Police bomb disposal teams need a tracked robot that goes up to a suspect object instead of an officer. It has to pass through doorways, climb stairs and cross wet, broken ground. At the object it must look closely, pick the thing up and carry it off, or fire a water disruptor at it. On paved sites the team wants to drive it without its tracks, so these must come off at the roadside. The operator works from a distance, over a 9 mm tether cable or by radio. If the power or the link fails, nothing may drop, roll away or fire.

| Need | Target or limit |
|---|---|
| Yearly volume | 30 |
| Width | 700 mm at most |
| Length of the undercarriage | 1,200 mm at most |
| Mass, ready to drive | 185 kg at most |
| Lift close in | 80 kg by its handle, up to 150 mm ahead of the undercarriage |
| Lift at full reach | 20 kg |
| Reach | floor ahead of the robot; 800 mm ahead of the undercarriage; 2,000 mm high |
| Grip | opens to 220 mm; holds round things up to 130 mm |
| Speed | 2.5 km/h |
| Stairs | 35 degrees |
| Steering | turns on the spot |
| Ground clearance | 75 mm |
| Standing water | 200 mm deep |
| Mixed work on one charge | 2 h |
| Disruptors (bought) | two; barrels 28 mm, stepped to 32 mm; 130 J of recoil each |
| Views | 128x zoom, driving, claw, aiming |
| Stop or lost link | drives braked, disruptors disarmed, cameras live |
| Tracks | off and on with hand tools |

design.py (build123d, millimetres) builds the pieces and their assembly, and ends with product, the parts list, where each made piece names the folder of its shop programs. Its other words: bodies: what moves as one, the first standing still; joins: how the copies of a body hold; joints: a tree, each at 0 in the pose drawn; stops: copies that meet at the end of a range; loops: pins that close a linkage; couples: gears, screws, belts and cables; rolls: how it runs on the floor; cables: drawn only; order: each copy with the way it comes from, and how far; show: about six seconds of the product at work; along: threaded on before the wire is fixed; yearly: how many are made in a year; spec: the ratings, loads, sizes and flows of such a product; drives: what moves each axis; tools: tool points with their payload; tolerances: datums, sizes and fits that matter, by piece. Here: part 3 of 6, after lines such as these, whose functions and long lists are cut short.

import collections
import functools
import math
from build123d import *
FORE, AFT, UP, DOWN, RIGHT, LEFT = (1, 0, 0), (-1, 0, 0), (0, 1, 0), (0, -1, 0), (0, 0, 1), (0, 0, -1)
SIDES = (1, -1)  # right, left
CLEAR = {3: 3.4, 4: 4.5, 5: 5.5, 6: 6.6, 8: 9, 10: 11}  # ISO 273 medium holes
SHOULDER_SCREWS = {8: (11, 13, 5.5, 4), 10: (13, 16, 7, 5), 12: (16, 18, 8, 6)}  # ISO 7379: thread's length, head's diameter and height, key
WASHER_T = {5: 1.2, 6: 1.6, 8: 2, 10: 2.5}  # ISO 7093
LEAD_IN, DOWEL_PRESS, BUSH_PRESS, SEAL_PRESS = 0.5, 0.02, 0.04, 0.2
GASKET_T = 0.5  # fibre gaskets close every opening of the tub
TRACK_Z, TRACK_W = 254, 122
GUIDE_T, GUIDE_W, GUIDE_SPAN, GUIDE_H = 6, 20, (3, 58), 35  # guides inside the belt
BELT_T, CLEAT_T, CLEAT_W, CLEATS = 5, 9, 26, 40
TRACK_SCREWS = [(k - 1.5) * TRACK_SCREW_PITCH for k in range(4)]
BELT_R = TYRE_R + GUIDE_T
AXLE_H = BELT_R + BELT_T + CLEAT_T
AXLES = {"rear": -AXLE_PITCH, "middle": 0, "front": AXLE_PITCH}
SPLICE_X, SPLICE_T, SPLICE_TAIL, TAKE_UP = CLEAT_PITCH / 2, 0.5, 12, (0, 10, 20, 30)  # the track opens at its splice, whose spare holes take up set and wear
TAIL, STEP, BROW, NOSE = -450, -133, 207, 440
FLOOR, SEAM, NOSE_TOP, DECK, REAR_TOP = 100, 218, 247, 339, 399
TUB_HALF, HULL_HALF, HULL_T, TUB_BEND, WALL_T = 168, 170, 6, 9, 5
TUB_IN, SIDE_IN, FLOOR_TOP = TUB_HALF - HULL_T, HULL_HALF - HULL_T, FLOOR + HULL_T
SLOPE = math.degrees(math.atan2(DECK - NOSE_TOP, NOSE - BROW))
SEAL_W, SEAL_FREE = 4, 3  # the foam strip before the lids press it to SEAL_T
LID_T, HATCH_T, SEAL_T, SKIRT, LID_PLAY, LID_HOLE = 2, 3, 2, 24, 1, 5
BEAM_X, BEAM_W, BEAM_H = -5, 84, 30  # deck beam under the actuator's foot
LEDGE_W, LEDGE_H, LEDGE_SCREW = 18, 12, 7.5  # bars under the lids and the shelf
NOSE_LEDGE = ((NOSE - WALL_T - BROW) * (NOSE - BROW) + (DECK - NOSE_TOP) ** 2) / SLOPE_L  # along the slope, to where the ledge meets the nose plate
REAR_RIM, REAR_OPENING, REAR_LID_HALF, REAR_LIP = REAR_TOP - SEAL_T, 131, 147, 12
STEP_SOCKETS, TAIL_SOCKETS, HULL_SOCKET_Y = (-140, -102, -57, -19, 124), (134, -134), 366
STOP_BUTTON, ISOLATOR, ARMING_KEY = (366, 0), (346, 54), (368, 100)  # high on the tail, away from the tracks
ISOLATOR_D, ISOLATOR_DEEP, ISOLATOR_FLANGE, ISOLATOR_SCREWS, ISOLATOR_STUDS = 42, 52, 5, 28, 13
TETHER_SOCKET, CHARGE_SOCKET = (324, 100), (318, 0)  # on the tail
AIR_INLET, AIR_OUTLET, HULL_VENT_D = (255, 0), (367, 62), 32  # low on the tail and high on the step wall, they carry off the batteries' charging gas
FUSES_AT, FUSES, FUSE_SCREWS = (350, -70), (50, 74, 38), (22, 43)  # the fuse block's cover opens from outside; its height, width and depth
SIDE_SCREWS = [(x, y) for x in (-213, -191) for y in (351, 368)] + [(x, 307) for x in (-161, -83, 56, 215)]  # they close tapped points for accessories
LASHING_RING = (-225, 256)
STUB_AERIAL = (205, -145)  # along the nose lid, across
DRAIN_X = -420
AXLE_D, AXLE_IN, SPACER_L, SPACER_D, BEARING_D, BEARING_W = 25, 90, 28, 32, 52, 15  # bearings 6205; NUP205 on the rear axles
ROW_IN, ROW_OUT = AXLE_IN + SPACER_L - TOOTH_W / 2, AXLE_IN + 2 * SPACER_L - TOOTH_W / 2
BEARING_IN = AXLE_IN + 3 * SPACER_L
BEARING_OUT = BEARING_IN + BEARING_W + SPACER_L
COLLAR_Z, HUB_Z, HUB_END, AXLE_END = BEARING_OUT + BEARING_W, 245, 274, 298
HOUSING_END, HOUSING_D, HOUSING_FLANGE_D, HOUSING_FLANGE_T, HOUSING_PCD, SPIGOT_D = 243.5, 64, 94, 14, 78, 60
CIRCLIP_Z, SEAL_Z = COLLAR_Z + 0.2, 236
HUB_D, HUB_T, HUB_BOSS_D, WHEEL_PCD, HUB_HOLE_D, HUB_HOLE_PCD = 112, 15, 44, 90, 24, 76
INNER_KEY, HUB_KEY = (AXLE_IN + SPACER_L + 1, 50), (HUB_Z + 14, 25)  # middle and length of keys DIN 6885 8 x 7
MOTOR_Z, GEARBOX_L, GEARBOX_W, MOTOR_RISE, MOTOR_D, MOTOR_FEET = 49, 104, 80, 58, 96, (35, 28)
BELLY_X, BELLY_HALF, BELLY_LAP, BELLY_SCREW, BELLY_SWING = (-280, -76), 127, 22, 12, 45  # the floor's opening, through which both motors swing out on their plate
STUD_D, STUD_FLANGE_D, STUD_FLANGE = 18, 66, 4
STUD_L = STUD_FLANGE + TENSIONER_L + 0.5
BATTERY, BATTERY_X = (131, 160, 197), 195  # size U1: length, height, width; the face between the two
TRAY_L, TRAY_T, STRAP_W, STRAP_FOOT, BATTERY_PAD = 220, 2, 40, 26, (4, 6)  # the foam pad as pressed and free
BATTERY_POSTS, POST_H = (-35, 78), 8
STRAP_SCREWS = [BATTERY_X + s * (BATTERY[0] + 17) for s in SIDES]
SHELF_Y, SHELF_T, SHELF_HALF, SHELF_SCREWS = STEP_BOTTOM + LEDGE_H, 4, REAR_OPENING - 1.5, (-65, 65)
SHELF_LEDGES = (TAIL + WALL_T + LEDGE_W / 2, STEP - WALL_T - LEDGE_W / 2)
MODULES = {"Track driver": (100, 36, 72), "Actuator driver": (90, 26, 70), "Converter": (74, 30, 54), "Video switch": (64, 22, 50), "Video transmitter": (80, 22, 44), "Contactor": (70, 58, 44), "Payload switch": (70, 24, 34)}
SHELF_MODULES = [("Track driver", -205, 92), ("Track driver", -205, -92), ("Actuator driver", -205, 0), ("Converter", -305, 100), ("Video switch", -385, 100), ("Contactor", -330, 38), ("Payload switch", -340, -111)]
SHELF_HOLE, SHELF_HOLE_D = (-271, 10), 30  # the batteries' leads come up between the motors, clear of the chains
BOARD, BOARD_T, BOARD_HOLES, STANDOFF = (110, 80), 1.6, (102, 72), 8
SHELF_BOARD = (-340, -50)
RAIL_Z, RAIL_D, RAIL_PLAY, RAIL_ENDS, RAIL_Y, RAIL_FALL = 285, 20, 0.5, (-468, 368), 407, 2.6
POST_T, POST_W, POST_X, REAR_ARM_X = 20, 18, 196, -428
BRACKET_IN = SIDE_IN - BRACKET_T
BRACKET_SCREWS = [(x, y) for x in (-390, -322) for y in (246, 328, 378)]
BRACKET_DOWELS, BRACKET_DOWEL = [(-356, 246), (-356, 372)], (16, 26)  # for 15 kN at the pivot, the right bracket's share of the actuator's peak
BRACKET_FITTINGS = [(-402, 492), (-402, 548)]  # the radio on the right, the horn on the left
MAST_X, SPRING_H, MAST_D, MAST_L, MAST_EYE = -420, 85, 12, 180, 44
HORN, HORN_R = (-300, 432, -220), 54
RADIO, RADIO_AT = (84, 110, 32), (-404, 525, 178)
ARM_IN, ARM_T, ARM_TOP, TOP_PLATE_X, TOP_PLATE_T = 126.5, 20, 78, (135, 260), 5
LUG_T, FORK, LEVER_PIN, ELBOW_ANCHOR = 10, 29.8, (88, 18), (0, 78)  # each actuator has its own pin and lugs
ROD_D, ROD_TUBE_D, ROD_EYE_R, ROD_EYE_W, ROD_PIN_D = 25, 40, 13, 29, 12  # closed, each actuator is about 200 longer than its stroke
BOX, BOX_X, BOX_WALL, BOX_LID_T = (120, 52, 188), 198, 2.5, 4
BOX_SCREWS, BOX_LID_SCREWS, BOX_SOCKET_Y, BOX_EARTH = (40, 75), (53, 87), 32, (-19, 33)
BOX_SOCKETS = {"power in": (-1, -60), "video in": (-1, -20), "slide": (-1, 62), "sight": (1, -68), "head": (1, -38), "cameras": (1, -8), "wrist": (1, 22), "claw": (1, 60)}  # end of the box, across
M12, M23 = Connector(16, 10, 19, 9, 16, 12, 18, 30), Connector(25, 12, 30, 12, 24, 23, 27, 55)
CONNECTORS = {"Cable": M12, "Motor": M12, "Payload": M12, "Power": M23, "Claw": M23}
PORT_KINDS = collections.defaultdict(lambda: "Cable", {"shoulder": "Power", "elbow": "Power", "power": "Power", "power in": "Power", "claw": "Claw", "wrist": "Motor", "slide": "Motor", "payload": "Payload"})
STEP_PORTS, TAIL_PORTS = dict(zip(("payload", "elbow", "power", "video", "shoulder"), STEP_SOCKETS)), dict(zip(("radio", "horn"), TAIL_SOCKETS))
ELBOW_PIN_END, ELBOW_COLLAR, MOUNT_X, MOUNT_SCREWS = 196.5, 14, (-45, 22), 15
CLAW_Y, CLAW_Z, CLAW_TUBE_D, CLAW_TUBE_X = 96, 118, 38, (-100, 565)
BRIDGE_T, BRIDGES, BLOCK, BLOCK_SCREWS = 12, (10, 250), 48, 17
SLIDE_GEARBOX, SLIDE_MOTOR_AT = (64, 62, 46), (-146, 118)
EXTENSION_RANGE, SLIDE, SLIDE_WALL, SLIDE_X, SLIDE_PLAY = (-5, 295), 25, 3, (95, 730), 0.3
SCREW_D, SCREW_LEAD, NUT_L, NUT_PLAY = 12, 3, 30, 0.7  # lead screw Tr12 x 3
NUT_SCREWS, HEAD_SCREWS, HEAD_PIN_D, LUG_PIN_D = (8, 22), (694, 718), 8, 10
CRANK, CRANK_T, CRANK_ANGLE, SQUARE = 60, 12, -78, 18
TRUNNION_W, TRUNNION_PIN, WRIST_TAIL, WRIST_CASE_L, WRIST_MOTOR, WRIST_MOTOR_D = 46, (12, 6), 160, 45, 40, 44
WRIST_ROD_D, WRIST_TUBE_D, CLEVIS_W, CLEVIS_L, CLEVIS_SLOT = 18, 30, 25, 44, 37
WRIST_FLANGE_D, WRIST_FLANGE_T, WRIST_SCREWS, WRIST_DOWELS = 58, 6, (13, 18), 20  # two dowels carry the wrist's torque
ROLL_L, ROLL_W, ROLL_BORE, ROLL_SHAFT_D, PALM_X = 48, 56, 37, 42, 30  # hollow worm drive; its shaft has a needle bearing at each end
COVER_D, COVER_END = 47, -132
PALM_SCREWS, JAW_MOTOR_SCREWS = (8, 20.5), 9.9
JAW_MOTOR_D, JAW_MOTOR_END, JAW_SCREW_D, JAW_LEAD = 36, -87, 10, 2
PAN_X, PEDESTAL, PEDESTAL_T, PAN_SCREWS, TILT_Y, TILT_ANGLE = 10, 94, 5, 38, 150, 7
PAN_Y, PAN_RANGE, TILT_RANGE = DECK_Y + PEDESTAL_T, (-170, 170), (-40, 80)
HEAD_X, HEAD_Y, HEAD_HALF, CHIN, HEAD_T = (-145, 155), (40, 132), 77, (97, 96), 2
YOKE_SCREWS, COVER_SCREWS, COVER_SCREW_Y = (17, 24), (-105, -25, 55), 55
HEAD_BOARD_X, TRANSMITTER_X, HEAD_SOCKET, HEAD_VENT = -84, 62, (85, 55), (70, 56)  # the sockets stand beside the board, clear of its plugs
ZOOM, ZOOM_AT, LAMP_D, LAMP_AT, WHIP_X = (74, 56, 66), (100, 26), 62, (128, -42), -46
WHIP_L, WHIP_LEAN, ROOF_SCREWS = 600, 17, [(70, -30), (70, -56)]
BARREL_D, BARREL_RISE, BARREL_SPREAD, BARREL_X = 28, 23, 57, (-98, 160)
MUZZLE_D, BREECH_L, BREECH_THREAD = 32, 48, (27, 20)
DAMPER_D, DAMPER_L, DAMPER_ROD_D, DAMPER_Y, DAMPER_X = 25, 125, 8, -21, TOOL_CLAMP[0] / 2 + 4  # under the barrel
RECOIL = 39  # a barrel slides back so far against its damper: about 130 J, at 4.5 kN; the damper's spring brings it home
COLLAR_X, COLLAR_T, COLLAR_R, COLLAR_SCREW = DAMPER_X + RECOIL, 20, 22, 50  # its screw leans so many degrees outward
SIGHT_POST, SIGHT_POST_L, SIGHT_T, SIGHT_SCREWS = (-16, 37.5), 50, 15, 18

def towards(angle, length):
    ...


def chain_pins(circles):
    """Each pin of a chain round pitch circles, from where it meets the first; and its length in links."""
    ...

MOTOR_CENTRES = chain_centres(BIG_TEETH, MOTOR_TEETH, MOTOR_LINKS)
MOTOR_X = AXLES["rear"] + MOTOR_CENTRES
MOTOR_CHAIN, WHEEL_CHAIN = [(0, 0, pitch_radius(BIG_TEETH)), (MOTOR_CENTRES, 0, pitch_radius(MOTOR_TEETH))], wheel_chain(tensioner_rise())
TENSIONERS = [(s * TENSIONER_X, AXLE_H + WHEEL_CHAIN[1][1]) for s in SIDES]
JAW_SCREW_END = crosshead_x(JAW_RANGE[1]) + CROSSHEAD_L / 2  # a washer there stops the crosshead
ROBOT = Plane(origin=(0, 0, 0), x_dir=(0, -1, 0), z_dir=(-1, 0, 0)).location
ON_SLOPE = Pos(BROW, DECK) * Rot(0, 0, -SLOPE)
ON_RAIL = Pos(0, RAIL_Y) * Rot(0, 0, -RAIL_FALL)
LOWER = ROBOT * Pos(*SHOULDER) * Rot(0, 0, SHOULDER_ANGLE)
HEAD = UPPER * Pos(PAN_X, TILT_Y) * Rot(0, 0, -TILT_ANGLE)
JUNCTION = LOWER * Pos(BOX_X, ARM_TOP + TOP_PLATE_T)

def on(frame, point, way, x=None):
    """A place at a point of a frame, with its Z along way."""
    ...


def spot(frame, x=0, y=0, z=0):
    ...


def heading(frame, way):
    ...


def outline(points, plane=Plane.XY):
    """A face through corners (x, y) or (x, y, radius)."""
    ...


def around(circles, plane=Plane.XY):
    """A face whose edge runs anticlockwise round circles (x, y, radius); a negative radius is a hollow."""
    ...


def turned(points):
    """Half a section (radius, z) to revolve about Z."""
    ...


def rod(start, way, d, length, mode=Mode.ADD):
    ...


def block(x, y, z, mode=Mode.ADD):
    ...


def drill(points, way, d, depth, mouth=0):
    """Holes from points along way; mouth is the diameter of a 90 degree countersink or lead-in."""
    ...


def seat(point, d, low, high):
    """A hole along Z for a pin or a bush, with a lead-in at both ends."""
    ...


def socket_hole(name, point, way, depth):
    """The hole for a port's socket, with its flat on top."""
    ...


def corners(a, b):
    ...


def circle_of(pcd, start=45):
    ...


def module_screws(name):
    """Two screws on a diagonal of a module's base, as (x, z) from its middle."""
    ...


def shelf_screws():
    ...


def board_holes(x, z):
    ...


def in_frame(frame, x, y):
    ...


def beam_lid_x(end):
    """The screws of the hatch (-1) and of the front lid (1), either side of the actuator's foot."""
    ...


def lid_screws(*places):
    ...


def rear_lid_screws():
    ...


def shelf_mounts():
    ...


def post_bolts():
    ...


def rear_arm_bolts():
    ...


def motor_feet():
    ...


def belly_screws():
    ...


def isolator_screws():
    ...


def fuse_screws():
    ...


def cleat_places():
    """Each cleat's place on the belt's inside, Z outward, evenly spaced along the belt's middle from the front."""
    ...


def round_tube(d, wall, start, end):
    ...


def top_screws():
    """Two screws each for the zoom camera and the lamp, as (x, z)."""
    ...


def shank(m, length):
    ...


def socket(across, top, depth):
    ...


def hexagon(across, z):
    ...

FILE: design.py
def make_wrist_actuator_case():
    """The trunnions' axis is Z; the gear case lies behind them, and the motor under the tube."""
    front, (d, deep) = WRIST_CASE_L - WRIST_TAIL, TRUNNION_PIN
    with BuildPart() as case:
        extrude(around([(0, 0, 18), (-WRIST_MOTOR, 0, WRIST_MOTOR_D / 2 + 1)], Plane.YZ.offset(-WRIST_TAIL)), WRIST_CASE_L, dir=FORE)
        rod((front, -WRIST_MOTOR, 0), FORE, WRIST_MOTOR_D, 88)
        rod((front, 0, 0), FORE, WRIST_TUBE_D + 2, -front)
        rod((-12, 0, 0), FORE, WRIST_TUBE_D + 8, 24)
        Cylinder(10, TRUNNION_W)
        drill([(12, 0, 0)], AFT, WRIST_ROD_D + 0.2, 12 - front)
        for s in SIDES:
            drill([(0, 0, s * TRUNNION_W / 2)], (0, 0, -s), d, deep + 2, d + 2 * LEAD_IN)
    return case.part


def make_wrist_actuator_tube(closed):
    return round_tube(WRIST_TUBE_D, (WRIST_TUBE_D - WRIST_ROD_D - 0.2) / 2, 12, closed - CLEVIS_L - 1)


def make_wrist_actuator_rod(closed):
    """The pin of its clevis is the origin."""
    with BuildPart() as part:
        extrude(outline([(-CLEVIS_L, -10), (11, -11, 10), (11, 11, 10), (-CLEVIS_L, 10)]), CLEVIS_W / 2, both=True)
        block((-CLEVIS_SLOT, 12), (-12, 12), (-CRANK_T / 2 - 0.3, CRANK_T / 2 + 0.3), Mode.SUBTRACT)
        rod((-CLEVIS_L, 0, 0), AFT, WRIST_ROD_D, closed + WRIST_TAIL - WRIST_CASE_L - CLEVIS_L - 1)
        seat((0, 0), ROD_PIN_D, -CLEVIS_W / 2, CLEVIS_W / 2)
    return part.part


def make_slide_gearbox():
    """On the claw tube's axis X, from the face that seats on the flange."""
    length, high, width = SLIDE_GEARBOX
    with BuildPart() as gearbox:
        block((-length, 0), (-high / 2, high / 2), (-width / 2, width / 2))
        fillet(gearbox.edges().filter_by(Axis.X), 3)
        rod((-length, 6, 0), AFT, 18, 26)  # potentiometer
        for x in (-16, -50):  # the screws of its side cover
            drill([(x, 8, width / 2)], LEFT, 9, 2)
            rod((x, 8, width / 2), LEFT, 7, 2)
        drill([(0, 0, 0)], AFT, SCREW_D + 0.1, 40)
        drill([(0, *p) for p in corners(BLOCK_SCREWS, BLOCK_SCREWS)], AFT, CLEAR[5], length)
    return gearbox.part


def make_slide_motor():
    with BuildPart() as motor:
        revolve(turned([(0, 0), (45, 0), (45, 8), (38, 8), (35, 15), (0, 15)]), Axis.Z)
    return motor.part


def make_lead_screw():
    """Along Z from the gearbox's face; the collar at its end stops the nut."""
    stop = SLIDE_X[0] + NUT_L + EXTENSION_RANGE[1] - CLAW_TUBE_X[0]
    with BuildPart() as screw:
        rod((0, 0, -40), RIGHT, SCREW_D, stop + 40)
        rod((0, 0, stop), RIGHT, SLIDE - 2 * SLIDE_WALL - 1, 8)
    return screw.part


def make_lead_nut():
    """Along Z from the slide tube's end: a piston that runs in the claw tube, and a spigot in the slide."""
    with BuildPart() as nut:
        rod((0, 0, 0), LEFT, CLAW_TUBE_D - 4 - NUT_PLAY, NUT_L)
        rod((0, 0, 0), RIGHT, SLIDE - 2 * SLIDE_WALL, NUT_L)
        drill([(0, 0, NUT_L)], LEFT, SCREW_D + 0.1, 2 * NUT_L)
        drill([(SLIDE / 2, 0, z) for z in NUT_SCREWS], AFT, 4, SLIDE)
    return nut.part


def make_roll_case():
    half, side = ROLL_L / 2, ROLL_W / 2
    with BuildPart() as case:
        block((-half, half), (-side - 18, side), (-side, side))
        fillet(case.edges().filter_by(Axis.X), 4)
        rod((-half, -side - 9, -8), AFT, 24, 52)  # motor and position sensor
        rod((-half, 0, 0), AFT, COVER_D - 5.2, 10)  # spigot for the cover
        drill([(half, 0, 0)], AFT, ROLL_BORE, ROLL_L + 10)
        drill([(half, 0, 0)], AFT, ROLL_SHAFT_D + 0.2, ROLL_L - 2)
        drill([(0, WRIST_DOWELS, side)], LEFT, 8, 8.5, 8 + 2 * LEAD_IN)
        with BuildSketch(Plane.XY.offset(side)):  # the second dowel stands in a slot that points at the first
            with Locations((0, -WRIST_DOWELS)):
                SlotCenterToCenter(1, 8, rotation=90)
        extrude(amount=-8.5, mode=Mode.SUBTRACT)
        drill([(*p, side) for p in corners(*WRIST_SCREWS)], LEFT, 5, 9.5)
        drill([(-half - 5, 0, side)], LEFT, 3, ROLL_W)
    return case.part


def make_roll_output():
    with BuildPart() as output:
        rod((PALM_X, 0, 0), AFT, 52, PALM_X - ROLL_L / 2 - 0.2)
        rod((PALM_X, 0, 0), AFT, ROLL_SHAFT_D, PALM_X + ROLL_L / 2 - 2.2)
        drill([(PALM_X, 0, 0)], AFT, ROLL_BORE, PALM_X + ROLL_L)
        drill([(PALM_X, *p) for p in corners(*PALM_SCREWS)], AFT, 4, 6)
    return output.part


def make_jaw_motor():
    with BuildPart() as motor:
        rod((PALM_X, 0, 0), AFT, JAW_MOTOR_D, PALM_X - JAW_MOTOR_END)
        rod((PALM_X, 0, 0), FORE, 21.95, 8)  # boss with the thrust bearing
        drill([(PALM_X + 8, 0, 0)], AFT, JAW_SCREW_D + 0.1, 24)
        drill([(PALM_X, *p) for p in corners(JAW_MOTOR_SCREWS, JAW_MOTOR_SCREWS)], AFT, 3, 7)
    return motor.part


def make_jaw_screw():
    with BuildPart() as screw:
        rod((PALM_X - 16, 0, 0), FORE, JAW_SCREW_D, JAW_SCREW_END - PALM_X + 16)
        chamfer(screw.edges().sort_by(Axis.X)[-1], 1)
        drill([(JAW_SCREW_END, 0, 0)], AFT, 5, 12)
    return screw.part


def make_slip_ring():
    """Z outward from the cover's end."""
    with BuildPart() as stator:
        revolve(turned([(4.1, -22), (8.1, -22), (8.1, 0), (11, 0), (11, 2), (5, 5), (4, 12), (0, 12), (0, -12), (4.1, -12)]), Axis.Z)
    return stator.part


def make_slip_ring_rotor():
    with BuildPart() as rotor:
        rod((0, 0, -12), LEFT, 8, JAW_MOTOR_END - COVER_END - 16)
    return rotor.part


def make_pan_base():
    with BuildPart() as base:
        with BuildSketch(Plane.XZ):
            RectangleRounded(PEDESTAL - 4, PEDESTAL - 4, 8)
        extrude(amount=-5)
        rod((0, 5, 0), UP, 70, 26)
        rod((0, 31, 0), UP, 30, 12)
        drill([(a, 0, b) for a, b in corners(PAN_SCREWS, PAN_SCREWS)], UP, CLEAR[5], 5)
    return base.part


def make_pan_body():
    """The tilt axis is Z."""
    foot = PAN_Y + 31.1 - TILT_Y
    with BuildPart() as body:
        Cylinder(29, 60)
        rod((0, foot, 0), UP, 54, -foot)
        Cylinder(8, 72)
        drill([(0, foot, 0)], UP, 30.1, 12)
    return body.part


def make_tilt_yoke():
    top = HEAD_Y[0]
    with BuildPart() as yoke:
        extrude(around([(0, 0, 16), (23, top - 2, 2), (-23, top - 2, 2)]), 36, both=True)
        block((-40, 40), (-20, top - 8), (-30.2, 30.2), Mode.SUBTRACT)
        drill([(0, 0, 36)], LEFT, 16.1, 72)
        drill([(a, top, b) for a, b in corners(*YOKE_SCREWS)], DOWN, 5, 8)
    return yoke.part


# Bought electrics and payloads


def make_battery():
    length, high, width = BATTERY
    with BuildPart() as battery:
        block((-length / 2, length / 2), (0, high), (-width / 2, width / 2))
        fillet(battery.edges().filter_by(Axis.Z) + battery.edges().filter_by(Axis.X).group_by(Axis.Y)[0], 4)
        for s in SIDES:
            rod((BATTERY_POSTS[0], high, s * BATTERY_POSTS[1]), UP, 16, POST_H)
            drill([(BATTERY_POSTS[0], high + POST_H, s * BATTERY_POSTS[1])], DOWN, 6, 12)
    return battery.part


def make_main_fuse():
    """Its tongue lies on the battery's post; Z is up."""
    with BuildPart() as fuse:
        block((-36, 9), (-10, 10), (0, 2))
        block((-36, -14), (-10, 10), (2, 14))
        drill([(0, 0)], RIGHT, CLEAR[6], 2)
    return fuse.part


def make_fuse_block():
    """Z outward from the tail, X up; the fuses lie under the cover outside, the terminals inside."""
    high, width, deep = FUSES
    with BuildPart() as fuses:
        for grow, length in ((0, -deep), (20, 3), (-2, 24)):
            with BuildSketch():
                RectangleRounded(high + grow * 0.7, width + grow, 4)
            extrude(amount=length)
        chamfer(fuses.faces().sort_by(Axis.Z)[-1].edges(), 2)
        drill(corners(*FUSE_SCREWS), RIGHT, CLEAR[4], 3)
    return fuses.part


def make_battery_pad():
    with BuildPart() as pad:
        block((8 - BATTERY[0], BATTERY[0] - 8), (0, BATTERY_PAD[1]), (-STRAP_W / 2, STRAP_W / 2))
    return pad.part


def make_module(name):
    """A potted or cased unit on a base plate, with its terminals on top; Y is up."""
    length, high, width = MODULES[name]
    with BuildPart() as module:
        block((-length / 2, length / 2), (0, 3), (-width / 2, width / 2))
        block((10 - length / 2, length / 2 - 10), (3, high - 6), (-width / 2, width / 2))
        for s in SIDES:
            block((s * (length / 2 - 20), s * (length / 2 - 10)), (3, high), (8 - width / 2, width / 2 - 8))
        drill([(x, 0, z) for x, z in module_screws(name)], UP, CLEAR[4], 3)
    return module.part


def make_panel_switch(head_d, deep):
    """Z outward from the panel."""
    with BuildPart() as switch:
        revolve(turned([(0, -deep), (10.8, -deep), (10.8, -13), (11, -13), (11, 0), (14.75, 0), (14.75, 11), (9, 11), (9, 20), (head_d / 2, 20), (head_d / 2, 36, 8), (0, 36)]), Axis.Z)
    return switch.part


def make_isolator():
    """Z outward from the tail, X up; a rib parts its two M8 studs."""
    body = ISOLATOR_DEEP - 18
    with BuildPart() as switch:
        extrude(around([(ISOLATOR_SCREWS, 0, 7), (0, 0, ISOLATOR_D / 2 + 5), (-ISOLATOR_SCREWS, 0, 7), (0, 0, ISOLATOR_D / 2 + 5)]), ISOLATOR_FLANGE, dir=RIGHT)
        rod((0, 0, 0), LEFT, ISOLATOR_D, body)
        rod((0, 0, 0), RIGHT, 24, 22)
        rod((0, 0, 0), RIGHT, 12, 32)  # key
        block((-18, 18), (-2.5, 2.5), (28, 46))
        block((-15, 15), (-1.5, 1.5), (-ISOLATOR_DEEP, -body))
        for s in SIDES:
            rod((0, s * ISOLATOR_STUDS, 0), LEFT, 8, ISOLATOR_DEEP)
            extrude(Pos(0, s * ISOLATOR_STUDS) * hexagon(13, -body), -13)
        drill([(s * ISOLATOR_SCREWS, 0) for s in SIDES], RIGHT, CLEAR[5], ISOLATOR_FLANGE)
    return switch.part


def make_panel_socket(m):
    r = m / 2
    with BuildPart() as part:
        revolve(turned([(0, -20), (r - 2, -20), (r - 2, -8), (r, -8), (r, 0), (r + 1, 0), (r + 1, 18), (r - 2, 18), (r - 2, 6), (0, 6)]), Axis.Z)
        extrude(hexagon(m + 4, 0), 4)
    return part.part


def make_socket_cap():
    with BuildPart() as cap:
        revolve(turned([(0, 10), (10, 10), (10, 18), (14, 18), (14, 26, 2), (0, 26)]), Axis.Z)
    return cap.part


def make_tether_plug():
    with BuildPart() as plug:
        revolve(turned([(0, 7), (8, 7), (8, 18), (13, 18), (13, 32), (10, 34), (6, 58), (0, 58)]), Axis.Z)
    return plug.part


def make_vent():
    with BuildPart() as vent:
        rod((0, 0, 0), LEFT, 12, 7)
        extrude(hexagon(16, 0), 6)
        drill([(0, 0, -7)], RIGHT, 7, 11)
    return vent.part


def make_hull_vent():  # the baffles and the mesh in its head are left out
    with BuildPart() as vent:
        revolve(turned(shank(HULL_VENT_D, 8) + [(17.5, 0), (17.5, 20, 2), (0, 20)]), Axis.Z)
        extrude(hexagon(36, 0), 4)
        drill([(0, 0, -8)], RIGHT, 26, 26)
        for angle in range(0, 360, 60):
            drill([(0, 0, 11)], (*towards(angle, 1), 0), 11, 18)
    return vent.part


def make_drain_plug():  # DIN 908 M12 x 1.5
    with BuildPart() as plug:
        revolve(turned(shank(12, 12) + [(8.5, 0), (8.5, 3), (0, 3)]), Axis.Z)
        socket(6, 3, 7)
    return plug.part


def seal_ring(back, front, half):
    """Foam strips, butted and glued to a closed ring, at their free height."""
    with BuildPart() as seal:
        block((back, front), (0, SEAL_FREE), (-half, half))
        block((back + SEAL_W, front - SEAL_W), (0, SEAL_FREE), (SEAL_W - half, half - SEAL_W), Mode.SUBTRACT)
    return seal.part


def make_rear_seal():
    return seal_ring(TAIL + WALL_T - SEAL_W, STEP - WALL_T + SEAL_W, REAR_OPENING + SEAL_W)


def make_deck_seal():
    return seal_ring(STEP + LEDGE_W - SEAL_W, BEAM_X - BEAM_W / 2 + SEAL_W, SIDE_IN + SEAL_W)

def make_front_seal():
    start, end, brow = BEAM_X + BEAM_W / 2 - SEAL_W, NOSE_LEDGE - LEDGE_W + SEAL_W, BROW + SEAL_FREE * math.tan(math.radians(SLOPE / 2))
    band = lambda a, b: outline([(a, DECK), (BROW, DECK), in_frame(ON_SLOPE, b, 0), in_frame(ON_SLOPE, b, SEAL_FREE), (brow, DECK + SEAL_FREE), (a, DECK + SEAL_FREE)])
    with BuildPart() as seal:
        extrude(band(start, end), SIDE_IN + SEAL_W, both=True)
        extrude(band(start + SEAL_W, end - SEAL_W), SIDE_IN, both=True, mode=Mode.SUBTRACT)
    return seal.part


def make_camera_seal():
    return seal_ring(*HEAD_X, HEAD_HALF - HEAD_T)


def make_enclosure():
    length, high, width = BOX
    with BuildPart() as box:
        with BuildSketch(Plane.XZ):
            RectangleRounded(length, width, 6)
        extrude(amount=-high)
        with BuildSketch(Plane.XZ.offset(-BOX_WALL)):
            RectangleRounded(length - 2 * BOX_WALL, width - 2 * BOX_WALL, 4)
            with Locations(*corners(*BOX_LID_SCREWS)):
                Rectangle(11, 11, mode=Mode.SUBTRACT)
        extrude(amount=-high, mode=Mode.SUBTRACT)
        drill([(a, high, b) for a, b in corners(*BOX_LID_SCREWS)], DOWN, 4, 12)
        drill([(a, 0, b) for a, b in corners(*BOX_SCREWS)], UP, CLEAR[5], BOX_WALL)
        for a, b in corners(BOARD_HOLES[1] / 2, BOARD_HOLES[0] / 2):
            rod((a, BOX_WALL, b), UP, 8, 5)
            drill([(a, BOX_WALL + 5, b)], DOWN, 3, 6.8)
        for name, (end, z) in BOX_SOCKETS.items():
            socket_hole(name, (end * length / 2, BOX_SOCKET_Y, z), (-end, 0, 0), BOX_WALL)
        rod((*BOX_EARTH, width / 2), LEFT, 10, 9)
        drill([(*BOX_EARTH, width / 2)], LEFT, 4, 7.5)
    return box.part


def make_enclosure_lid():
    with BuildPart() as lid:
        with BuildSketch(Plane.XZ):
            RectangleRounded(BOX[0], BOX[2], 6)
        extrude(amount=-BOX_LID_T)
        chamfer(lid.faces().sort_by(Axis.Y)[-1].edges(), 1)
        drill([(a, 0, b) for a, b in corners(*BOX_LID_SCREWS)], UP, CLEAR[4], BOX_LID_T)
    return lid.part


def make_horn():
    """Z forward from the mouth; its strap lies on the left shoulder bracket."""
    wall = -SIDE_IN - HORN[2]
    with BuildPart() as horn:
        revolve(turned([(0, -112), (26, -112, 6), (28, -72), (36, -40, 60), (HORN_R - 3, -4), (HORN_R, -3), (HORN_R, 0), (HORN_R - 4, 0), (33, -39, 60), (25, -68), (15, -68), (11, -26), (6, -18), (0, -16)]), Axis.Z)
        fittings = [(-wall, y - HORN[1], x - HORN[0]) for x, y in BRACKET_FITTINGS]
        along = fittings[0][2]
        block((-wall, 3 - wall), (-10, fittings[1][1] + 9), (along - 9, along + 9))
        block((-wall, -20), (-8, 8), (along - 7, along + 7))
        drill(fittings, FORE, CLEAR[5], 3)
    return horn.part


def make_radio():
    """Z outward from its back."""
    length, high, thick = RADIO
    fittings = [(x - RADIO_AT[0], y - RADIO_AT[1], SIDE_IN - RADIO_AT[2]) for x, y in BRACKET_FITTINGS]
    with BuildPart() as radio:
        block((-length / 2, length / 2), (-high / 2, high / 2), (0, thick))
        fillet(radio.edges().filter_by(Axis.Z), 4)
        for point in fittings:
            rod(point, RIGHT, 16, RADIO_AT[2] - SIDE_IN)
        for x in (-22, 22):
            rod((x, -high / 2, thick / 2), DOWN, 18, 30)  # plugs
        rod((-28, high / 2, thick / 2), UP, 10, 14)  # aerial socket
        drill(fittings, RIGHT, CLEAR[5], 60)
        drill([(x, y, thick) for x, y, _ in fittings], LEFT, 10, 24)
    return radio.part


def make_spring_base():
    with BuildPart() as base:
        coils = [p for z in range(16, SPRING_H - 16, 6) for p in ((7, z), (9, z + 2), (9, z + 4))]
        revolve(turned(shank(8, 14) + [(8.5, 0), (8.5, 14)] + coils + [(7, SPRING_H - 14), (8.5, SPRING_H - 13), (8.5, SPRING_H), (4, SPRING_H), (4, SPRING_H + 14), (0, SPRING_H + 14)]), Axis.Z)
    return base.part


def make_whip():
    """It leans on the knuckle of its base, and ends in a blunt cap."""
    with BuildPart() as whip:
        revolve(turned(shank(6, 10) + [(7, 0), (7, 8), (5.5, 10), (5.5, 20, 4), (0, 20)]), Axis.Z)
        knuckle = Plane.XZ.location * Pos(0, 14) * Rot(0, 0, WHIP_LEAN)
        revolve(outline([(0, 0), (3.5, 0), (3.5, 22), (1.4, 28), (0.9, WHIP_L - 8), (2.5, WHIP_L - 6), (2.5, WHIP_L, 2), (0, WHIP_L)], Plane(knuckle)), Axis(knuckle.position, heading(knuckle, UP)))
    return whip.part


def make_stub_aerial():
    with BuildPart() as aerial:
        revolve(turned(shank(6, 10) + [(7, 0), (7, 10), (5.5, 18), (0, 19)]), Axis.Z)
        rod((0, 0, 12), (-math.sin(math.radians(SLOPE)), 0, math.cos(math.radians(SLOPE))), 8, 102)
    return aerial.part


def lens(point, d, length):
    rod(point, FORE, d, length)
    drill([(point[0] + length, *point[1:])], AFT, 0.75 * d, 3)


def make_zoom_camera():
    length, high, width = ZOOM
    with BuildPart() as camera:
        block((-length / 2, length / 2), (0, high), (-width / 2, width / 2))
        fillet(camera.edges().filter_by(Axis.X), 2)
        drill([(x - ZOOM_AT[0], 0, 0) for x, _ in top_screws()[:2]], UP, 5, 10)
    return camera.part


def make_zoom_ring():
    return round_tube(54, 6, 0, 16)


def make_glass(d, thick):
    with BuildPart() as glass:
        Cylinder(d / 2, thick, align=(Align.CENTER, Align.CENTER, Align.MIN))
    return glass.part


def make_lamp():
    with BuildPart() as lamp:
        block((-15, 15), (0, 10), (-10, 10))
        with Locations(Plane(origin=(0, LAMP_D / 2 + 2, 0), z_dir=FORE)):
            with Locations((0, 0, -10)):
                Cone(18, LAMP_D / 2, 24)
            with Locations((0, 0, 16)):
                Cylinder(LAMP_D / 2, 28)
        drill([(30, LAMP_D / 2 + 2, 0)], AFT, LAMP_D - 8, 4)
        drill([(x - LAMP_AT[0], 0, 0) for x, _ in top_screws()[2:]], UP, 5, 9)
    return lamp.part


def make_elbow_camera():
    with BuildPart() as camera:
        block((0, 4), (-20, 20), (-19, 19))
        block((4, 52), (-11, 11), (-19, 19))
        lens((52, 0, 0), 20, 10)
        drill([(0, s * MOUNT_SCREWS, 0) for s in SIDES], FORE, CLEAR[4], 4)
    return camera.part


def make_drive_camera():
    with BuildPart() as camera:
        block((-20, 20), (-26, 0), (-17, 17))
        fillet(camera.edges().filter_by(Axis.X), 3)
        lens((20, -13, 0), 22, 10)
        drill([(0, 0, 0)], DOWN, 6, 12)
    return camera.part


def make_sight():
    with BuildPart() as sight:
        block((0, 30), (-15, 15), (-30, 30))
        fillet(sight.edges().filter_by(Axis.X), 4)
        lens((30, 0, 12), 22, 8)
        lens((30, 0, -15), 12, 10)  # laser
        drill([(0, 0, s * SIGHT_SCREWS) for s in SIDES], FORE, 5, 12)
    return sight.part


def make_disruptor():
    """A bought payload, drawn by its outside only; its step bears on the recoil collar."""
    (m, thread), start, end, shoulder = BREECH_THREAD, BARREL_X[0] + BREECH_L, BARREL_X[1], COLLAR_X + COLLAR_T
    r, muzzle = BARREL_D / 2 - 0.03, MUZZLE_D / 2
    with BuildPart() as barrel:
        revolve(turned([(0, start - thread), (m / 2 - 1, start - thread), (m / 2, start - thread + 1), (m / 2, start), (r, start), (r, shoulder),
                        (muzzle, shoulder), (muzzle, end - 1), (muzzle - 1, end), (r - 4, end), (r - 4, end - 20), (0, end - 20)]), Axis.Z)
    return barrel.part


def make_breech_cap():
    (m, thread), start, end = BREECH_THREAD, BARREL_X[0], BARREL_X[0] + BREECH_L
    with BuildPart() as cap:
        revolve(turned([(0, start - 8), (6, start - 8), (6, start), (20, start, 3), (20, end - 3), (17, end), (m / 2, end), (m / 2, end - thread - 1), (0, end - thread - 1)]), Axis.Z)
    return cap.part


def make_recoil_damper():
    """Z forward from its nose; it is threaded from end to end."""
    r, bore, deep = DAMPER_D / 2, DAMPER_ROD_D / 2 + 0.05, 2 * RECOIL + 1
    with BuildPart() as damper:
        revolve(turned([(0, -DAMPER_L), (r - 1, -DAMPER_L), (r, 1 - DAMPER_L), (r, -1), (r - 1, 0), (bore, 0), (bore, -deep), (0, -deep)]), Axis.Z)
    return damper.part


def make_damper_rod():
    with BuildPart() as part:
        Cylinder(DAMPER_ROD_D / 2, 2 * RECOIL)
        drill([(0, 0, RECOIL)], LEFT, 4, 12)
    return part.part


# Where each copy sits, in the order in which it is fitted

PLACES, BODIES, JOINS, FASTENERS = collections.defaultdict(list), collections.defaultdict(list, hull=[]), [], {}
SIDE_NAMES = {1: "right", -1: "left"}
STANDARDS = {"Cap screw": "ISO4762", "Button screw": "ISO7380", "Countersunk screw": "ISO10642", "Hexagon bolt": "ISO4017", "Set screw": "ISO4026", "Lock nut": "ISO7040", "Dowel": "ISO2338"}


def last(name, back=0):
    """The copy of a piece that was placed last."""
    return f"{name}-{len(PLACES[name]) - back}"


def put(body, name, places, way=RIGHT, travel=40, **joins):
    """Places copies on a body and joins them; gives the steps that bring them in, each along its own way."""
    steps = {}
    for place in places if isinstance(places, list) else [places]:
        PLACES[name].append(place)
        BODIES[body].append(last(name))
        JOINS.extend([last(name), other, how] for how, others in joins.items() for other in others)
        steps.setdefault(tuple(heading(place, way)), []).append(last(name))
    return [{"put": names, "from": list(direction), "travel": travel} for direction, names in steps.items()]


def screws(body, kind, m, length, places, locked=False):
    name = f"{kind} M{m}x{length}" + " with thread lock" * (locked or length <= 3 * m)  # short screws stretch too little to stay tight
    FASTENERS[name] = {"bought": f"{STANDARDS[kind]} M{m}x{length}"}
    return put(body, name, places, travel=length + 2)


def nuts(body, m, places, travel=20):
    FASTENERS[f"Lock nut M{m}"] = {"bought": f"{STANDARDS['Lock nut']} M{m}"}
    return put(body, f"Lock nut M{m}", places, travel=travel)


def dowels(body, d, length, places, press):
    FASTENERS[f"Dowel {d}x{length}"] = {"bought": f"{STANDARDS['Dowel']} {d}x{length}"}
    return put(body, f"Dowel {d}x{length}", places, travel=length + 2, press=press)


def end_screw(body, m, length, place):
    """A screw and a large washer on the end of a shaft."""
    return put(body, f"Large washer M{m}", place, travel=10) + screws(body, "Button screw", m, length, place * Pos(0, 0, WASHER_T[m]))


def pivot_screw(body, d, length, place):
    """A shoulder screw along Z, with its nut under the place."""
    return put(body, f"Shoulder screw {d}x{length}", place, travel=length + SHOULDER_SCREWS[d][0] + 2) + nuts(body, d - 2, place * Rot(180, 0, 0))


def rod_pin(body, frame, point, z=0, lug_t=LUG_T):
    length = math.ceil(FORK + 2 * lug_t)
    return pivot_screw(body, ROD_PIN_D, length, frame * Pos(*point, z + FORK / 2 + lug_t - length))


def together(*lists):
    """The parts of one bought unit come in one step, by the first one's way."""
    steps = [step for steps in lists for step in steps]
    return [{**steps[0], "put": [name for step in steps for name in step["put"]]}]


def group(name, steps, frame, *moves):
    """What is built aside, and then brought in by straight moves in a frame (listed from its place outward)."""
    path = [heading(frame, move) for move in moves]
    length = math.dist(path[0], (0, 0, 0))
    way = {"path": path} if len(path) > 1 else {"from": [v / length for v in path[0]], "travel": length}
    return [{"group": name, "steps": steps}, {"put": [f"@{name}"], **way}]


def in_place(steps, how="wound"):
    """A chain is laid round its sprockets, and closed with a connecting link; a cable tie is closed likewise."""
    return [{"put": step["put"], "in_place": how} for step in steps]


def then(steps, frame, *moves):
    """The same steps, with further moves on the way out."""
    return [{"put": step["put"], "path": [[v * step["travel"] for v in step["from"]]] + [heading(frame, move) for move in moves]} for step in steps]


def outward(frame, x, y, side):
    """A frame with Y up and Z outward on that side."""
    return frame * Pos(x, y) * Rot(0, 90 - 90 * side, 0)


def both_sides(frame, points, z):
    return [on(frame, (x, y, s * z), (0, 0, s)) for s in SIDES for x, y in points]


def upright(frame, points, y, way=UP):
    return [on(frame, (x, y, z), way, FORE) for x, z in points]


def board_steps(body, frame, x, y, z):
    holes = board_holes(x, z)
    steps = put(body, "Standoff", upright(frame, holes, y), travel=10)
    steps += put(body, "Node board", upright(frame, [(x, z)], y + STANDOFF))
    return steps + screws(body, "Button screw", 3, 6, upright(frame, holes, y + STANDOFF + BOARD_T))


def battery_post(battery, side):
    return ROBOT * on(Pos(BATTERY_X + battery * BATTERY[0] / 2, FLOOR_TOP + TRAY_T), (BATTERY_POSTS[0], BATTERY[1] + POST_H, side * BATTERY_POSTS[1]), UP, FORE)


# Every cable that passes a wall is parted there by a socket and a plug
HULL_PORTS = {name: on(ROBOT, (x, HULL_SOCKET_Y, z), way, UP) for x, way, row in ((STEP - WALL_T, FORE, STEP_PORTS), (TAIL + WALL_T, AFT, TAIL_PORTS)) for name, z in row.items()}
BOX_PORTS = {name: on(JUNCTION, (end * (BOX[0] / 2 - BOX_WALL), BOX_SOCKET_Y, z), (end, 0, 0), UP) for name, (end, z) in BOX_SOCKETS.items()}
HEAD_PORTS = {name: on(HEAD, (HEAD_X[0] + HEAD_T, HEAD_SOCKET[0], s * HEAD_SOCKET[1]), AFT, UP) for name, s in zip(("pan and tilt", "trunk"), SIDES)}
PORTS = {**HULL_PORTS, **BOX_PORTS, **HEAD_PORTS}


def socket_steps(body, name, wall, frame, *moves):
    """A socket from inside, and its lock nut from outside."""
    kind = PORT_KINDS[name]
    size = CONNECTORS[kind]
    steps = then(put(body, f"{kind} socket", PORTS[name], LEFT, size.out + 1), frame, *moves)
    return steps + put(body, "Gland nut" if size == M12 else "Gland nut M25", PORTS[name] * Pos(0, 0, wall), travel=size.out)


def hull_steps():
    sides = ["Hull side-1", "Hull side-2"]
    steps = put("hull", "Hull tub", ROBOT, UP)
    steps += put("hull", "Clinch nut M6", upright(ROBOT, belly_screws(), FLOOR_TOP), travel=10, press=["Hull tub-1"])
    steps += put("hull", "Hull side", [ROBOT * Pos(0, 0, z) for z in (SIDE_IN, -HULL_HALF)], UP, weld=["Hull tub-1"])
    steps += put("hull", "Nose plate", ROBOT * Pos(NOSE - WALL_T, 0), FORE, weld=["Hull tub-1", *sides])
    steps += put("hull", "Tail plate", ROBOT * Pos(TAIL, 0), AFT, weld=["Hull tub-1", *sides])
    steps += put("hull", "Step wall", ROBOT * Pos(STEP - WALL_T, 0), UP, 120, weld=sides)
    for x, wall in zip(SHELF_LEDGES, ("Tail plate-1", "Step wall-1")):
        steps += put("hull", "Shelf ledge", ROBOT * Pos(x, SHELF_Y), UP, 120, weld=[wall, *sides])
    for s, side in zip(SIDES, sides):
        steps += put("hull", "Rear ledge", ROBOT * Pos(0, REAR_RIM - WALL_T / 2) * Rot(90 * s, 0, 0), (0, 0, -s), weld=["Tail plate-1", "Step wall-1", side])
    steps += put("hull", "Lid ledge", ROBOT * Pos(STEP, DECK), UP, 80, weld=["Step wall-1", *sides])
    steps += put("hull", "Lid ledge", ROBOT * ON_SLOPE * Pos(NOSE_LEDGE, 0) * Rot(0, 180, 0), UP, weld=["Nose plate-1", *sides])
    return steps + put("hull", "Deck beam", ROBOT * Pos(BEAM_X, DECK - BEAM_H / 2), UP, weld=sides)


def axle_steps(name, side):
    body, frame = f"{SIDE_NAMES[side]} {name} wheel", outward(ROBOT, AXLES[name], AXLE_H, side)
    at = lambda z: frame * Pos(0, 0, z)
    key = lambda middle: on(frame, (0, AXLE_D / 2 - 4, middle), UP, RIGHT)
    kind = "Roller bearing" if name == "rear" else "Bearing"  # two chains pull on a rear axle, 12 kN on its inner bearing
    bearing = lambda z: together(put("hull", f"{kind} outer ring", at(z), travel=75), put(body, f"{kind} inner ring", at(z)))
    unit = put("hull", "Axle housing", frame) + bearing(BEARING_IN) + put(body, "Axle spacer", at(BEARING_IN + BEARING_W), travel=60) + bearing(BEARING_OUT)
    unit += put(body, "Axle", frame, travel=160)
    unit += put("hull", "Circlip", at(CIRCLIP_Z), travel=70, snap=[last("Axle housing")])
    unit += put("hull", "Shaft seal", at(SEAL_Z), travel=65, press=[last("Axle housing")])
    unit += put(body, "Axle spacer", at(BEARING_IN - SPACER_L), LEFT, 90)
    unit += put(body, "Long key", key(INNER_KEY[0]), travel=10) + put(body, "Short key", key(HUB_KEY[0]), travel=10)
    unit += put("hull", "Axle gasket", at(TUB_HALF), LEFT, 90)
    steps = group(f"{SIDE_NAMES[side]} {name} axle", unit, frame, (0, 0, 90))
    inside = screws("hull", "Cap screw", 8, 20, [on(frame, (*p, TUB_IN), LEFT) for p in circle_of(HOUSING_PCD)])
    inside += put(body, "Keyed spacer" if name == "front" else "Wheel sprocket", at(AXLE_IN + SPACER_L), LEFT, 60)
    inside += put(body, "Big sprocket" if name == "rear" else "Wheel sprocket", at(AXLE_IN), LEFT, 32)
    inside += end_screw(body, 10, 20, on(frame, (0, 0, AXLE_IN), LEFT))
    steps += inside if name == "front" else then(inside, ROBOT, (100, 0, 0) if name == "middle" else (0, 0, -35 * side), (0, 300, 0))
    return steps + put(body, "Hub", frame, travel=55) + put(body, "Hub nut", at(HUB_END), travel=26)


def gearmotor_steps(side):
    body = f"{SIDE_NAMES[side]} motor shaft"
    pin = max(chain_pins(MOTOR_CHAIN)[0], key=lambda p: p.X)
    frame = outward(ROBOT * Pos(MOTOR_X, AXLE_H) * Rot(0, 0, math.degrees(math.atan2(pin.Y, pin.X - MOTOR_CENTRES)) - 90), 0, 0, side)
    unit = together(put("hull", "Gearmotor", ROBOT * Pos(MOTOR_X, AXLE_H, side * MOTOR_Z)), put(body, "Gearmotor shaft", frame))
    unit += put(body, "Motor sprocket", frame * Pos(0, 0, AXLE_IN), travel=30) + end_screw(body, 8, 16, frame * Pos(0, 0, AXLE_IN + SPACER_L))
    return group(f"{SIDE_NAMES[side]} gearmotor", unit, ROBOT, (0, 60, 0))


def motor_steps():
    """Both gearmotors come in from below on their plate, and swing up about the rear axles; nothing else has to come out for them."""
    under = FLOOR - GASKET_T - HULL_T
    unit = put("hull", "Motor plate", ROBOT * Pos(0, under)) + put("hull", "Motor gasket", ROBOT * Pos(0, FLOOR - GASKET_T), UP) + gearmotor_steps(1) + gearmotor_steps(-1)
    unit += put("hull", "Large washer M8", upright(ROBOT, motor_feet(), under, DOWN), travel=10) + screws("hull", "Button screw", 8, 20, upright(ROBOT, motor_feet(), under - WASHER_T[8], DOWN))
    steps = group("motors", unit, ROBOT, (*towards(-BELLY_SWING, 280), 0))
    steps[-1]["turn"] = {"at": spot(ROBOT, AXLES["rear"], AXLE_H), "axis": heading(ROBOT, LEFT), "angle": BELLY_SWING}
    steps += screws("hull", "Button screw", 6, 16, upright(ROBOT, belly_screws(), under, DOWN))
    return steps + in_place(put("hull", "Motor chain", [ROBOT * Pos(AXLES["rear"], AXLE_H, s * ROW_IN) for s in SIDES]))


def drive_steps():
    steps = put("hull", "Drain plug", upright(ROBOT, [(DRAIN_X, 0)], FLOOR, DOWN), travel=15)
    for name in AXLES:
        steps += axle_steps(name, 1) + axle_steps(name, -1)
    for k, (place, (x, _)) in enumerate(zip(both_sides(ROBOT, TENSIONERS, TUB_IN - GASKET_T), 2 * TENSIONERS), 1):
        place *= Rot(180, 0, 0)
        unit = put("hull", "Tensioner stud", place) + put("hull", "Tensioner", place * Pos(0, 0, STUD_FLANGE + 0.25), travel=STUD_L)
        unit += put("hull", "Tensioner gasket", place * Pos(0, 0, -GASKET_T), LEFT, 10)
        steps += group(f"tensioner {k}", unit + end_screw("hull", 8, 16, place * Pos(0, 0, STUD_L)), ROBOT, (0, 50, 0), (math.copysign(6, x), 0, 0), (0, 130, 0))
    steps += put("hull", "Large washer M10", both_sides(ROBOT, TENSIONERS, TUB_HALF), travel=10) + screws("hull", "Hexagon bolt", 10, 25, both_sides(ROBOT, TENSIONERS, TUB_HALF + WASHER_T[10]))
    return steps + in_place(put("hull", "Wheel chain", [ROBOT * Pos(0, AXLE_H, s * z) * Rot(0, turn, 0) for turn, z in ((0, ROW_OUT), (180, ROW_IN)) for s in SIDES]))


def side_steps():
    rings = [outward(ROBOT, *LASHING_RING, s) * Pos(0, 0, HULL_HALF) for s in SIDES]
    steps = put("hull", "Lashing ring", rings, travel=10) + screws("hull", "Button screw", 8, 25, [place * Pos(0, 0, 8) for place in rings])
    steps += then(nuts("hull", 8, [place * Pos(0, 0, -HULL_T) * Rot(180, 0, 0) for place in rings], 42), ROBOT, (0, 200, 0))
    return steps + screws("hull", "Button screw", 4, 6, both_sides(ROBOT, SIDE_SCREWS, HULL_HALF))


def electrics_steps():
    top, tail = SHELF_Y + SHELF_T, lambda point, x=TAIL: on(ROBOT, (x, *point), AFT, UP)
    shelf = put("hull", "Shelf", ROBOT) + put("hull", "Shelf grommet", upright(ROBOT, [SHELF_HOLE], SHELF_Y), travel=8, snap=["Shelf-1"])
    for name, x, z in SHELF_MODULES:
        shelf += put("hull", name, ROBOT * Pos(x, top, z), UP)
    shelf += screws("hull", "Button screw", 4, 8, upright(ROBOT, shelf_screws(), top + 3)) + board_steps("hull", ROBOT, SHELF_BOARD[0], top, SHELF_BOARD[1])
    steps = group("shelf", shelf, ROBOT, (0, 120, 0)) + screws("hull", "Button screw", 5, 12, upright(ROBOT, shelf_mounts(), top))
    for name, z in {**STEP_PORTS, **TAIL_PORTS}.items():
        steps += socket_steps("hull", name, WALL_T, ROBOT, (0, 0, -z / 5), (0, 60, 0))
    for name, point in (("Arming key", ARMING_KEY), ("Stop button", STOP_BUTTON)):
        steps += put("hull", name, tail(point), travel=50) + then(put("hull", "Panel nut M22", on(ROBOT, (TAIL + WALL_T, *point), FORE), travel=42), ROBOT, (0, 120, 0))
    steps += put("hull", "Isolator", tail(ISOLATOR), travel=ISOLATOR_DEEP + 3) + screws("hull", "Button screw", 5, 10, [tail(p, TAIL - ISOLATOR_FLANGE) for p in isolator_screws()])
    steps += put("hull", "Fuse block", tail(FUSES_AT)) + screws("hull", "Button screw", 4, 8, [tail(p, TAIL - 3) for p in fuse_screws()])
    steps += put("hull", "Panel socket", tail(TETHER_SOCKET), travel=22) + put("hull", "Charging socket", tail(CHARGE_SOCKET), travel=22) + put("hull", "Socket cap", tail(CHARGE_SOCKET), travel=12)
    steps += put("hull", "Hull vent", [tail(AIR_INLET), on(ROBOT, (STEP, *AIR_OUTLET), FORE, RIGHT)], travel=10)
    tray = ROBOT * Pos(BATTERY_X, FLOOR_TOP)
    steps += put("hull", "Battery tray", tray, UP, 240)
    for s in SIDES:
        steps += put("hull", "Battery", tray * Pos(s * BATTERY[0] / 2, TRAY_T), UP, 240)
    strap = put("hull", "Battery strap", tray * Pos(0, TRAY_T)) + put("hull", "Battery pad", tray * Pos(0, TRAY_T + BATTERY[1] + BATTERY_PAD[0] - BATTERY_PAD[1]), DOWN, 170, glue=["Battery strap-1"])
    steps += group("battery strap", strap, ROBOT, (0, 240, 0))
    steps += screws("hull", "Button screw", 6, 10, upright(ROBOT, [(x, 0) for x in STRAP_SCREWS], FLOOR_TOP + 2 * TRAY_T))
    steps += put("hull", "Main fuse", battery_post(1, 1), travel=60)
    return steps + screws("hull", "Button screw", 6, 10, [battery_post(*p) * Pos(0, 0, 2 * (p == (1, 1))) for p in corners(1, 1)])


def deck_steps():
    steps = []
    for k, (s, z) in enumerate(zip(SIDES, (BRACKET_IN, -SIDE_IN)), 1):
        steps += put("hull", "Shoulder bracket", ROBOT * Pos(0, 0, z), UP, 180)
        steps += dowels("hull", *BRACKET_DOWEL, [on(ROBOT, (*p, s * (HULL_HALF + 2 - BRACKET_DOWEL[1])), (0, 0, s)) for p in BRACKET_DOWELS], [f"Shoulder bracket-{k}"])
    steps += screws("hull", "Button screw", 10, 20, both_sides(ROBOT, BRACKET_SCREWS, HULL_HALF))
    rail = ROBOT * ON_RAIL
    for name, x in (("Rail post", POST_X), ("Rail arm", REAR_ARM_X)):
        steps += put("hull", name, [rail * Pos(x, 0, s * RAIL_Z) * Rot(0, -90 * s, 0) for s in SIDES], FORE)
    steps += screws("hull", "Cap screw", 8, 35, both_sides(ROBOT, post_bolts(), HULL_HALF + POST_W))
    steps += nuts("hull", 8, [place * Rot(180, 0, 0) for place in both_sides(ROBOT, post_bolts(), SIDE_IN)])
    steps += screws("hull", "Cap screw", 8, 40, both_sides(ROBOT, rear_arm_bolts(), HULL_HALF + POST_W))
    for s in SIDES:
        steps += put("hull", "Rail", on(rail, (0, 0, s * RAIL_Z), FORE), travel=700)
        steps += put("hull", "Rail plug", [on(rail, (x, 0, s * RAIL_Z), way) for x, way in zip(RAIL_ENDS, (AFT, FORE))], travel=15, press=[last("Rail")])
    return steps + screws("hull", "Set screw", 6, 6, both_sides(rail, [(POST_X, 0), (REAR_ARM_X, 0)], RAIL_Z + RAIL_D / 2 + 6))


def lid_steps():
    """Each lid is screwed down on spacers, which set the squeeze of its seal; the screws stand outside the seal."""
    slope, sides = ROBOT * ON_SLOPE, ["Hull side-1", "Hull side-2"]
    rear, deck = upright(ROBOT, rear_lid_screws(), REAR_RIM), upright(ROBOT, lid_screws(STEP + LEDGE_SCREW, beam_lid_x(-1)), DECK)
    front = upright(ROBOT, lid_screws(beam_lid_x(1)), DECK) + upright(slope, lid_screws(NOSE_LEDGE - LEDGE_SCREW), 0)
    steps = put("hull", "Rear seal", ROBOT * Pos(0, REAR_RIM), UP, 10, glue=["Tail plate-1", "Step wall-1", "Rear ledge-1", "Rear ledge-2"])
    steps += put("hull", "Deck seal", ROBOT * Pos(0, DECK), UP, 10, glue=["Lid ledge-1", "Deck beam-1", *sides]) + put("hull", "Front seal", ROBOT, UP, 10, glue=["Lid ledge-2", "Deck beam-1", *sides])
    steps += put("hull", "Lid spacer", rear + deck + front, travel=5)
    steps += then(put("hull", "Rear lid", ROBOT, UP, REAR_LIP), ROBOT, (TAIL - STEP - 10, 0, 0))
    steps += then(put("hull", "Deck lid", ROBOT * Pos(0, DECK + SEAL_T), UP, 2), ROBOT, (0, 0, -2 * HULL_HALF - 5))
    lid = put("hull", "Front lid", ROBOT) + put("hull", "Stub aerial", upright(slope, [STUB_AERIAL], SEAL_T + LID_T), travel=12) + nuts("hull", 6, upright(slope, [STUB_AERIAL], SEAL_T, DOWN))
    steps += group("front lid", lid, ROBOT, (0, 150, 0))
    return steps + screws("hull", "Button screw", 4, 10, [place * Pos(0, 0, SEAL_T + t) for places, t in ((rear + front, LID_T), (deck, HATCH_T)) for place in places])


def track_steps(side):
    """The track is built flat, laid round the soft tyres and closed by eight screws at its splice; it comes off likewise."""
    frame, steps = ROBOT * Pos(0, AXLE_H, side * TRACK_Z), []
    for name, x in AXLES.items():
        body, axle = f"{SIDE_NAMES[side]} {name} wheel", outward(ROBOT, x, AXLE_H, side)
        steps += together(*[put(body, part, axle * Pos(0, 0, TRACK_Z), travel=115) for part in ("Rim", "Tyre", "Tyre valve")])
        steps += screws(body, "Hexagon bolt", 10, 16, [axle * Pos(*p, HUB_Z + HUB_T + 3) for p in circle_of(WHEEL_PCD)])
    halves = [frame * place * Rot(0, 0, 90 - 90 * s) for s in SIDES for place in cleat_places()]
    track = put("hull", "Track belt", frame) + put("hull", "Track splice", upright(frame, [(SPLICE_X, 0)], BELT_R + BELT_T), travel=20)
    track += put("hull", "Track guide", [place * Pos(GUIDE_SPAN[1], 0) * Rot(0, 180, 0) for place in halves], AFT, 60)
    track += put("hull", "Cleat", [place * Pos(0, 0, BELT_T) for place in halves[:CLEATS]], FORE, 125)
    track += put("hull", "Track screw", [place * Pos(x, 0) for place in halves for x in TRACK_SCREWS[2:]], travel=22)
    built, fitted = group(f"{SIDE_NAMES[side]} track", track, frame, UP)
    return steps + [built] + in_place([fitted])


def actuator_steps(name, ends, way, travel=60):
    place, length = ends[:2]
    return together(put(f"{name.lower()} actuator", f"{name} actuator", place, way, travel), put(f"{name.lower()} rod", f"{name} rod", place * Pos(length, 0)))


def arm_clip(point, along=FORE):
    return on(LOWER, (*point, -ARM_IN), RIGHT, along)
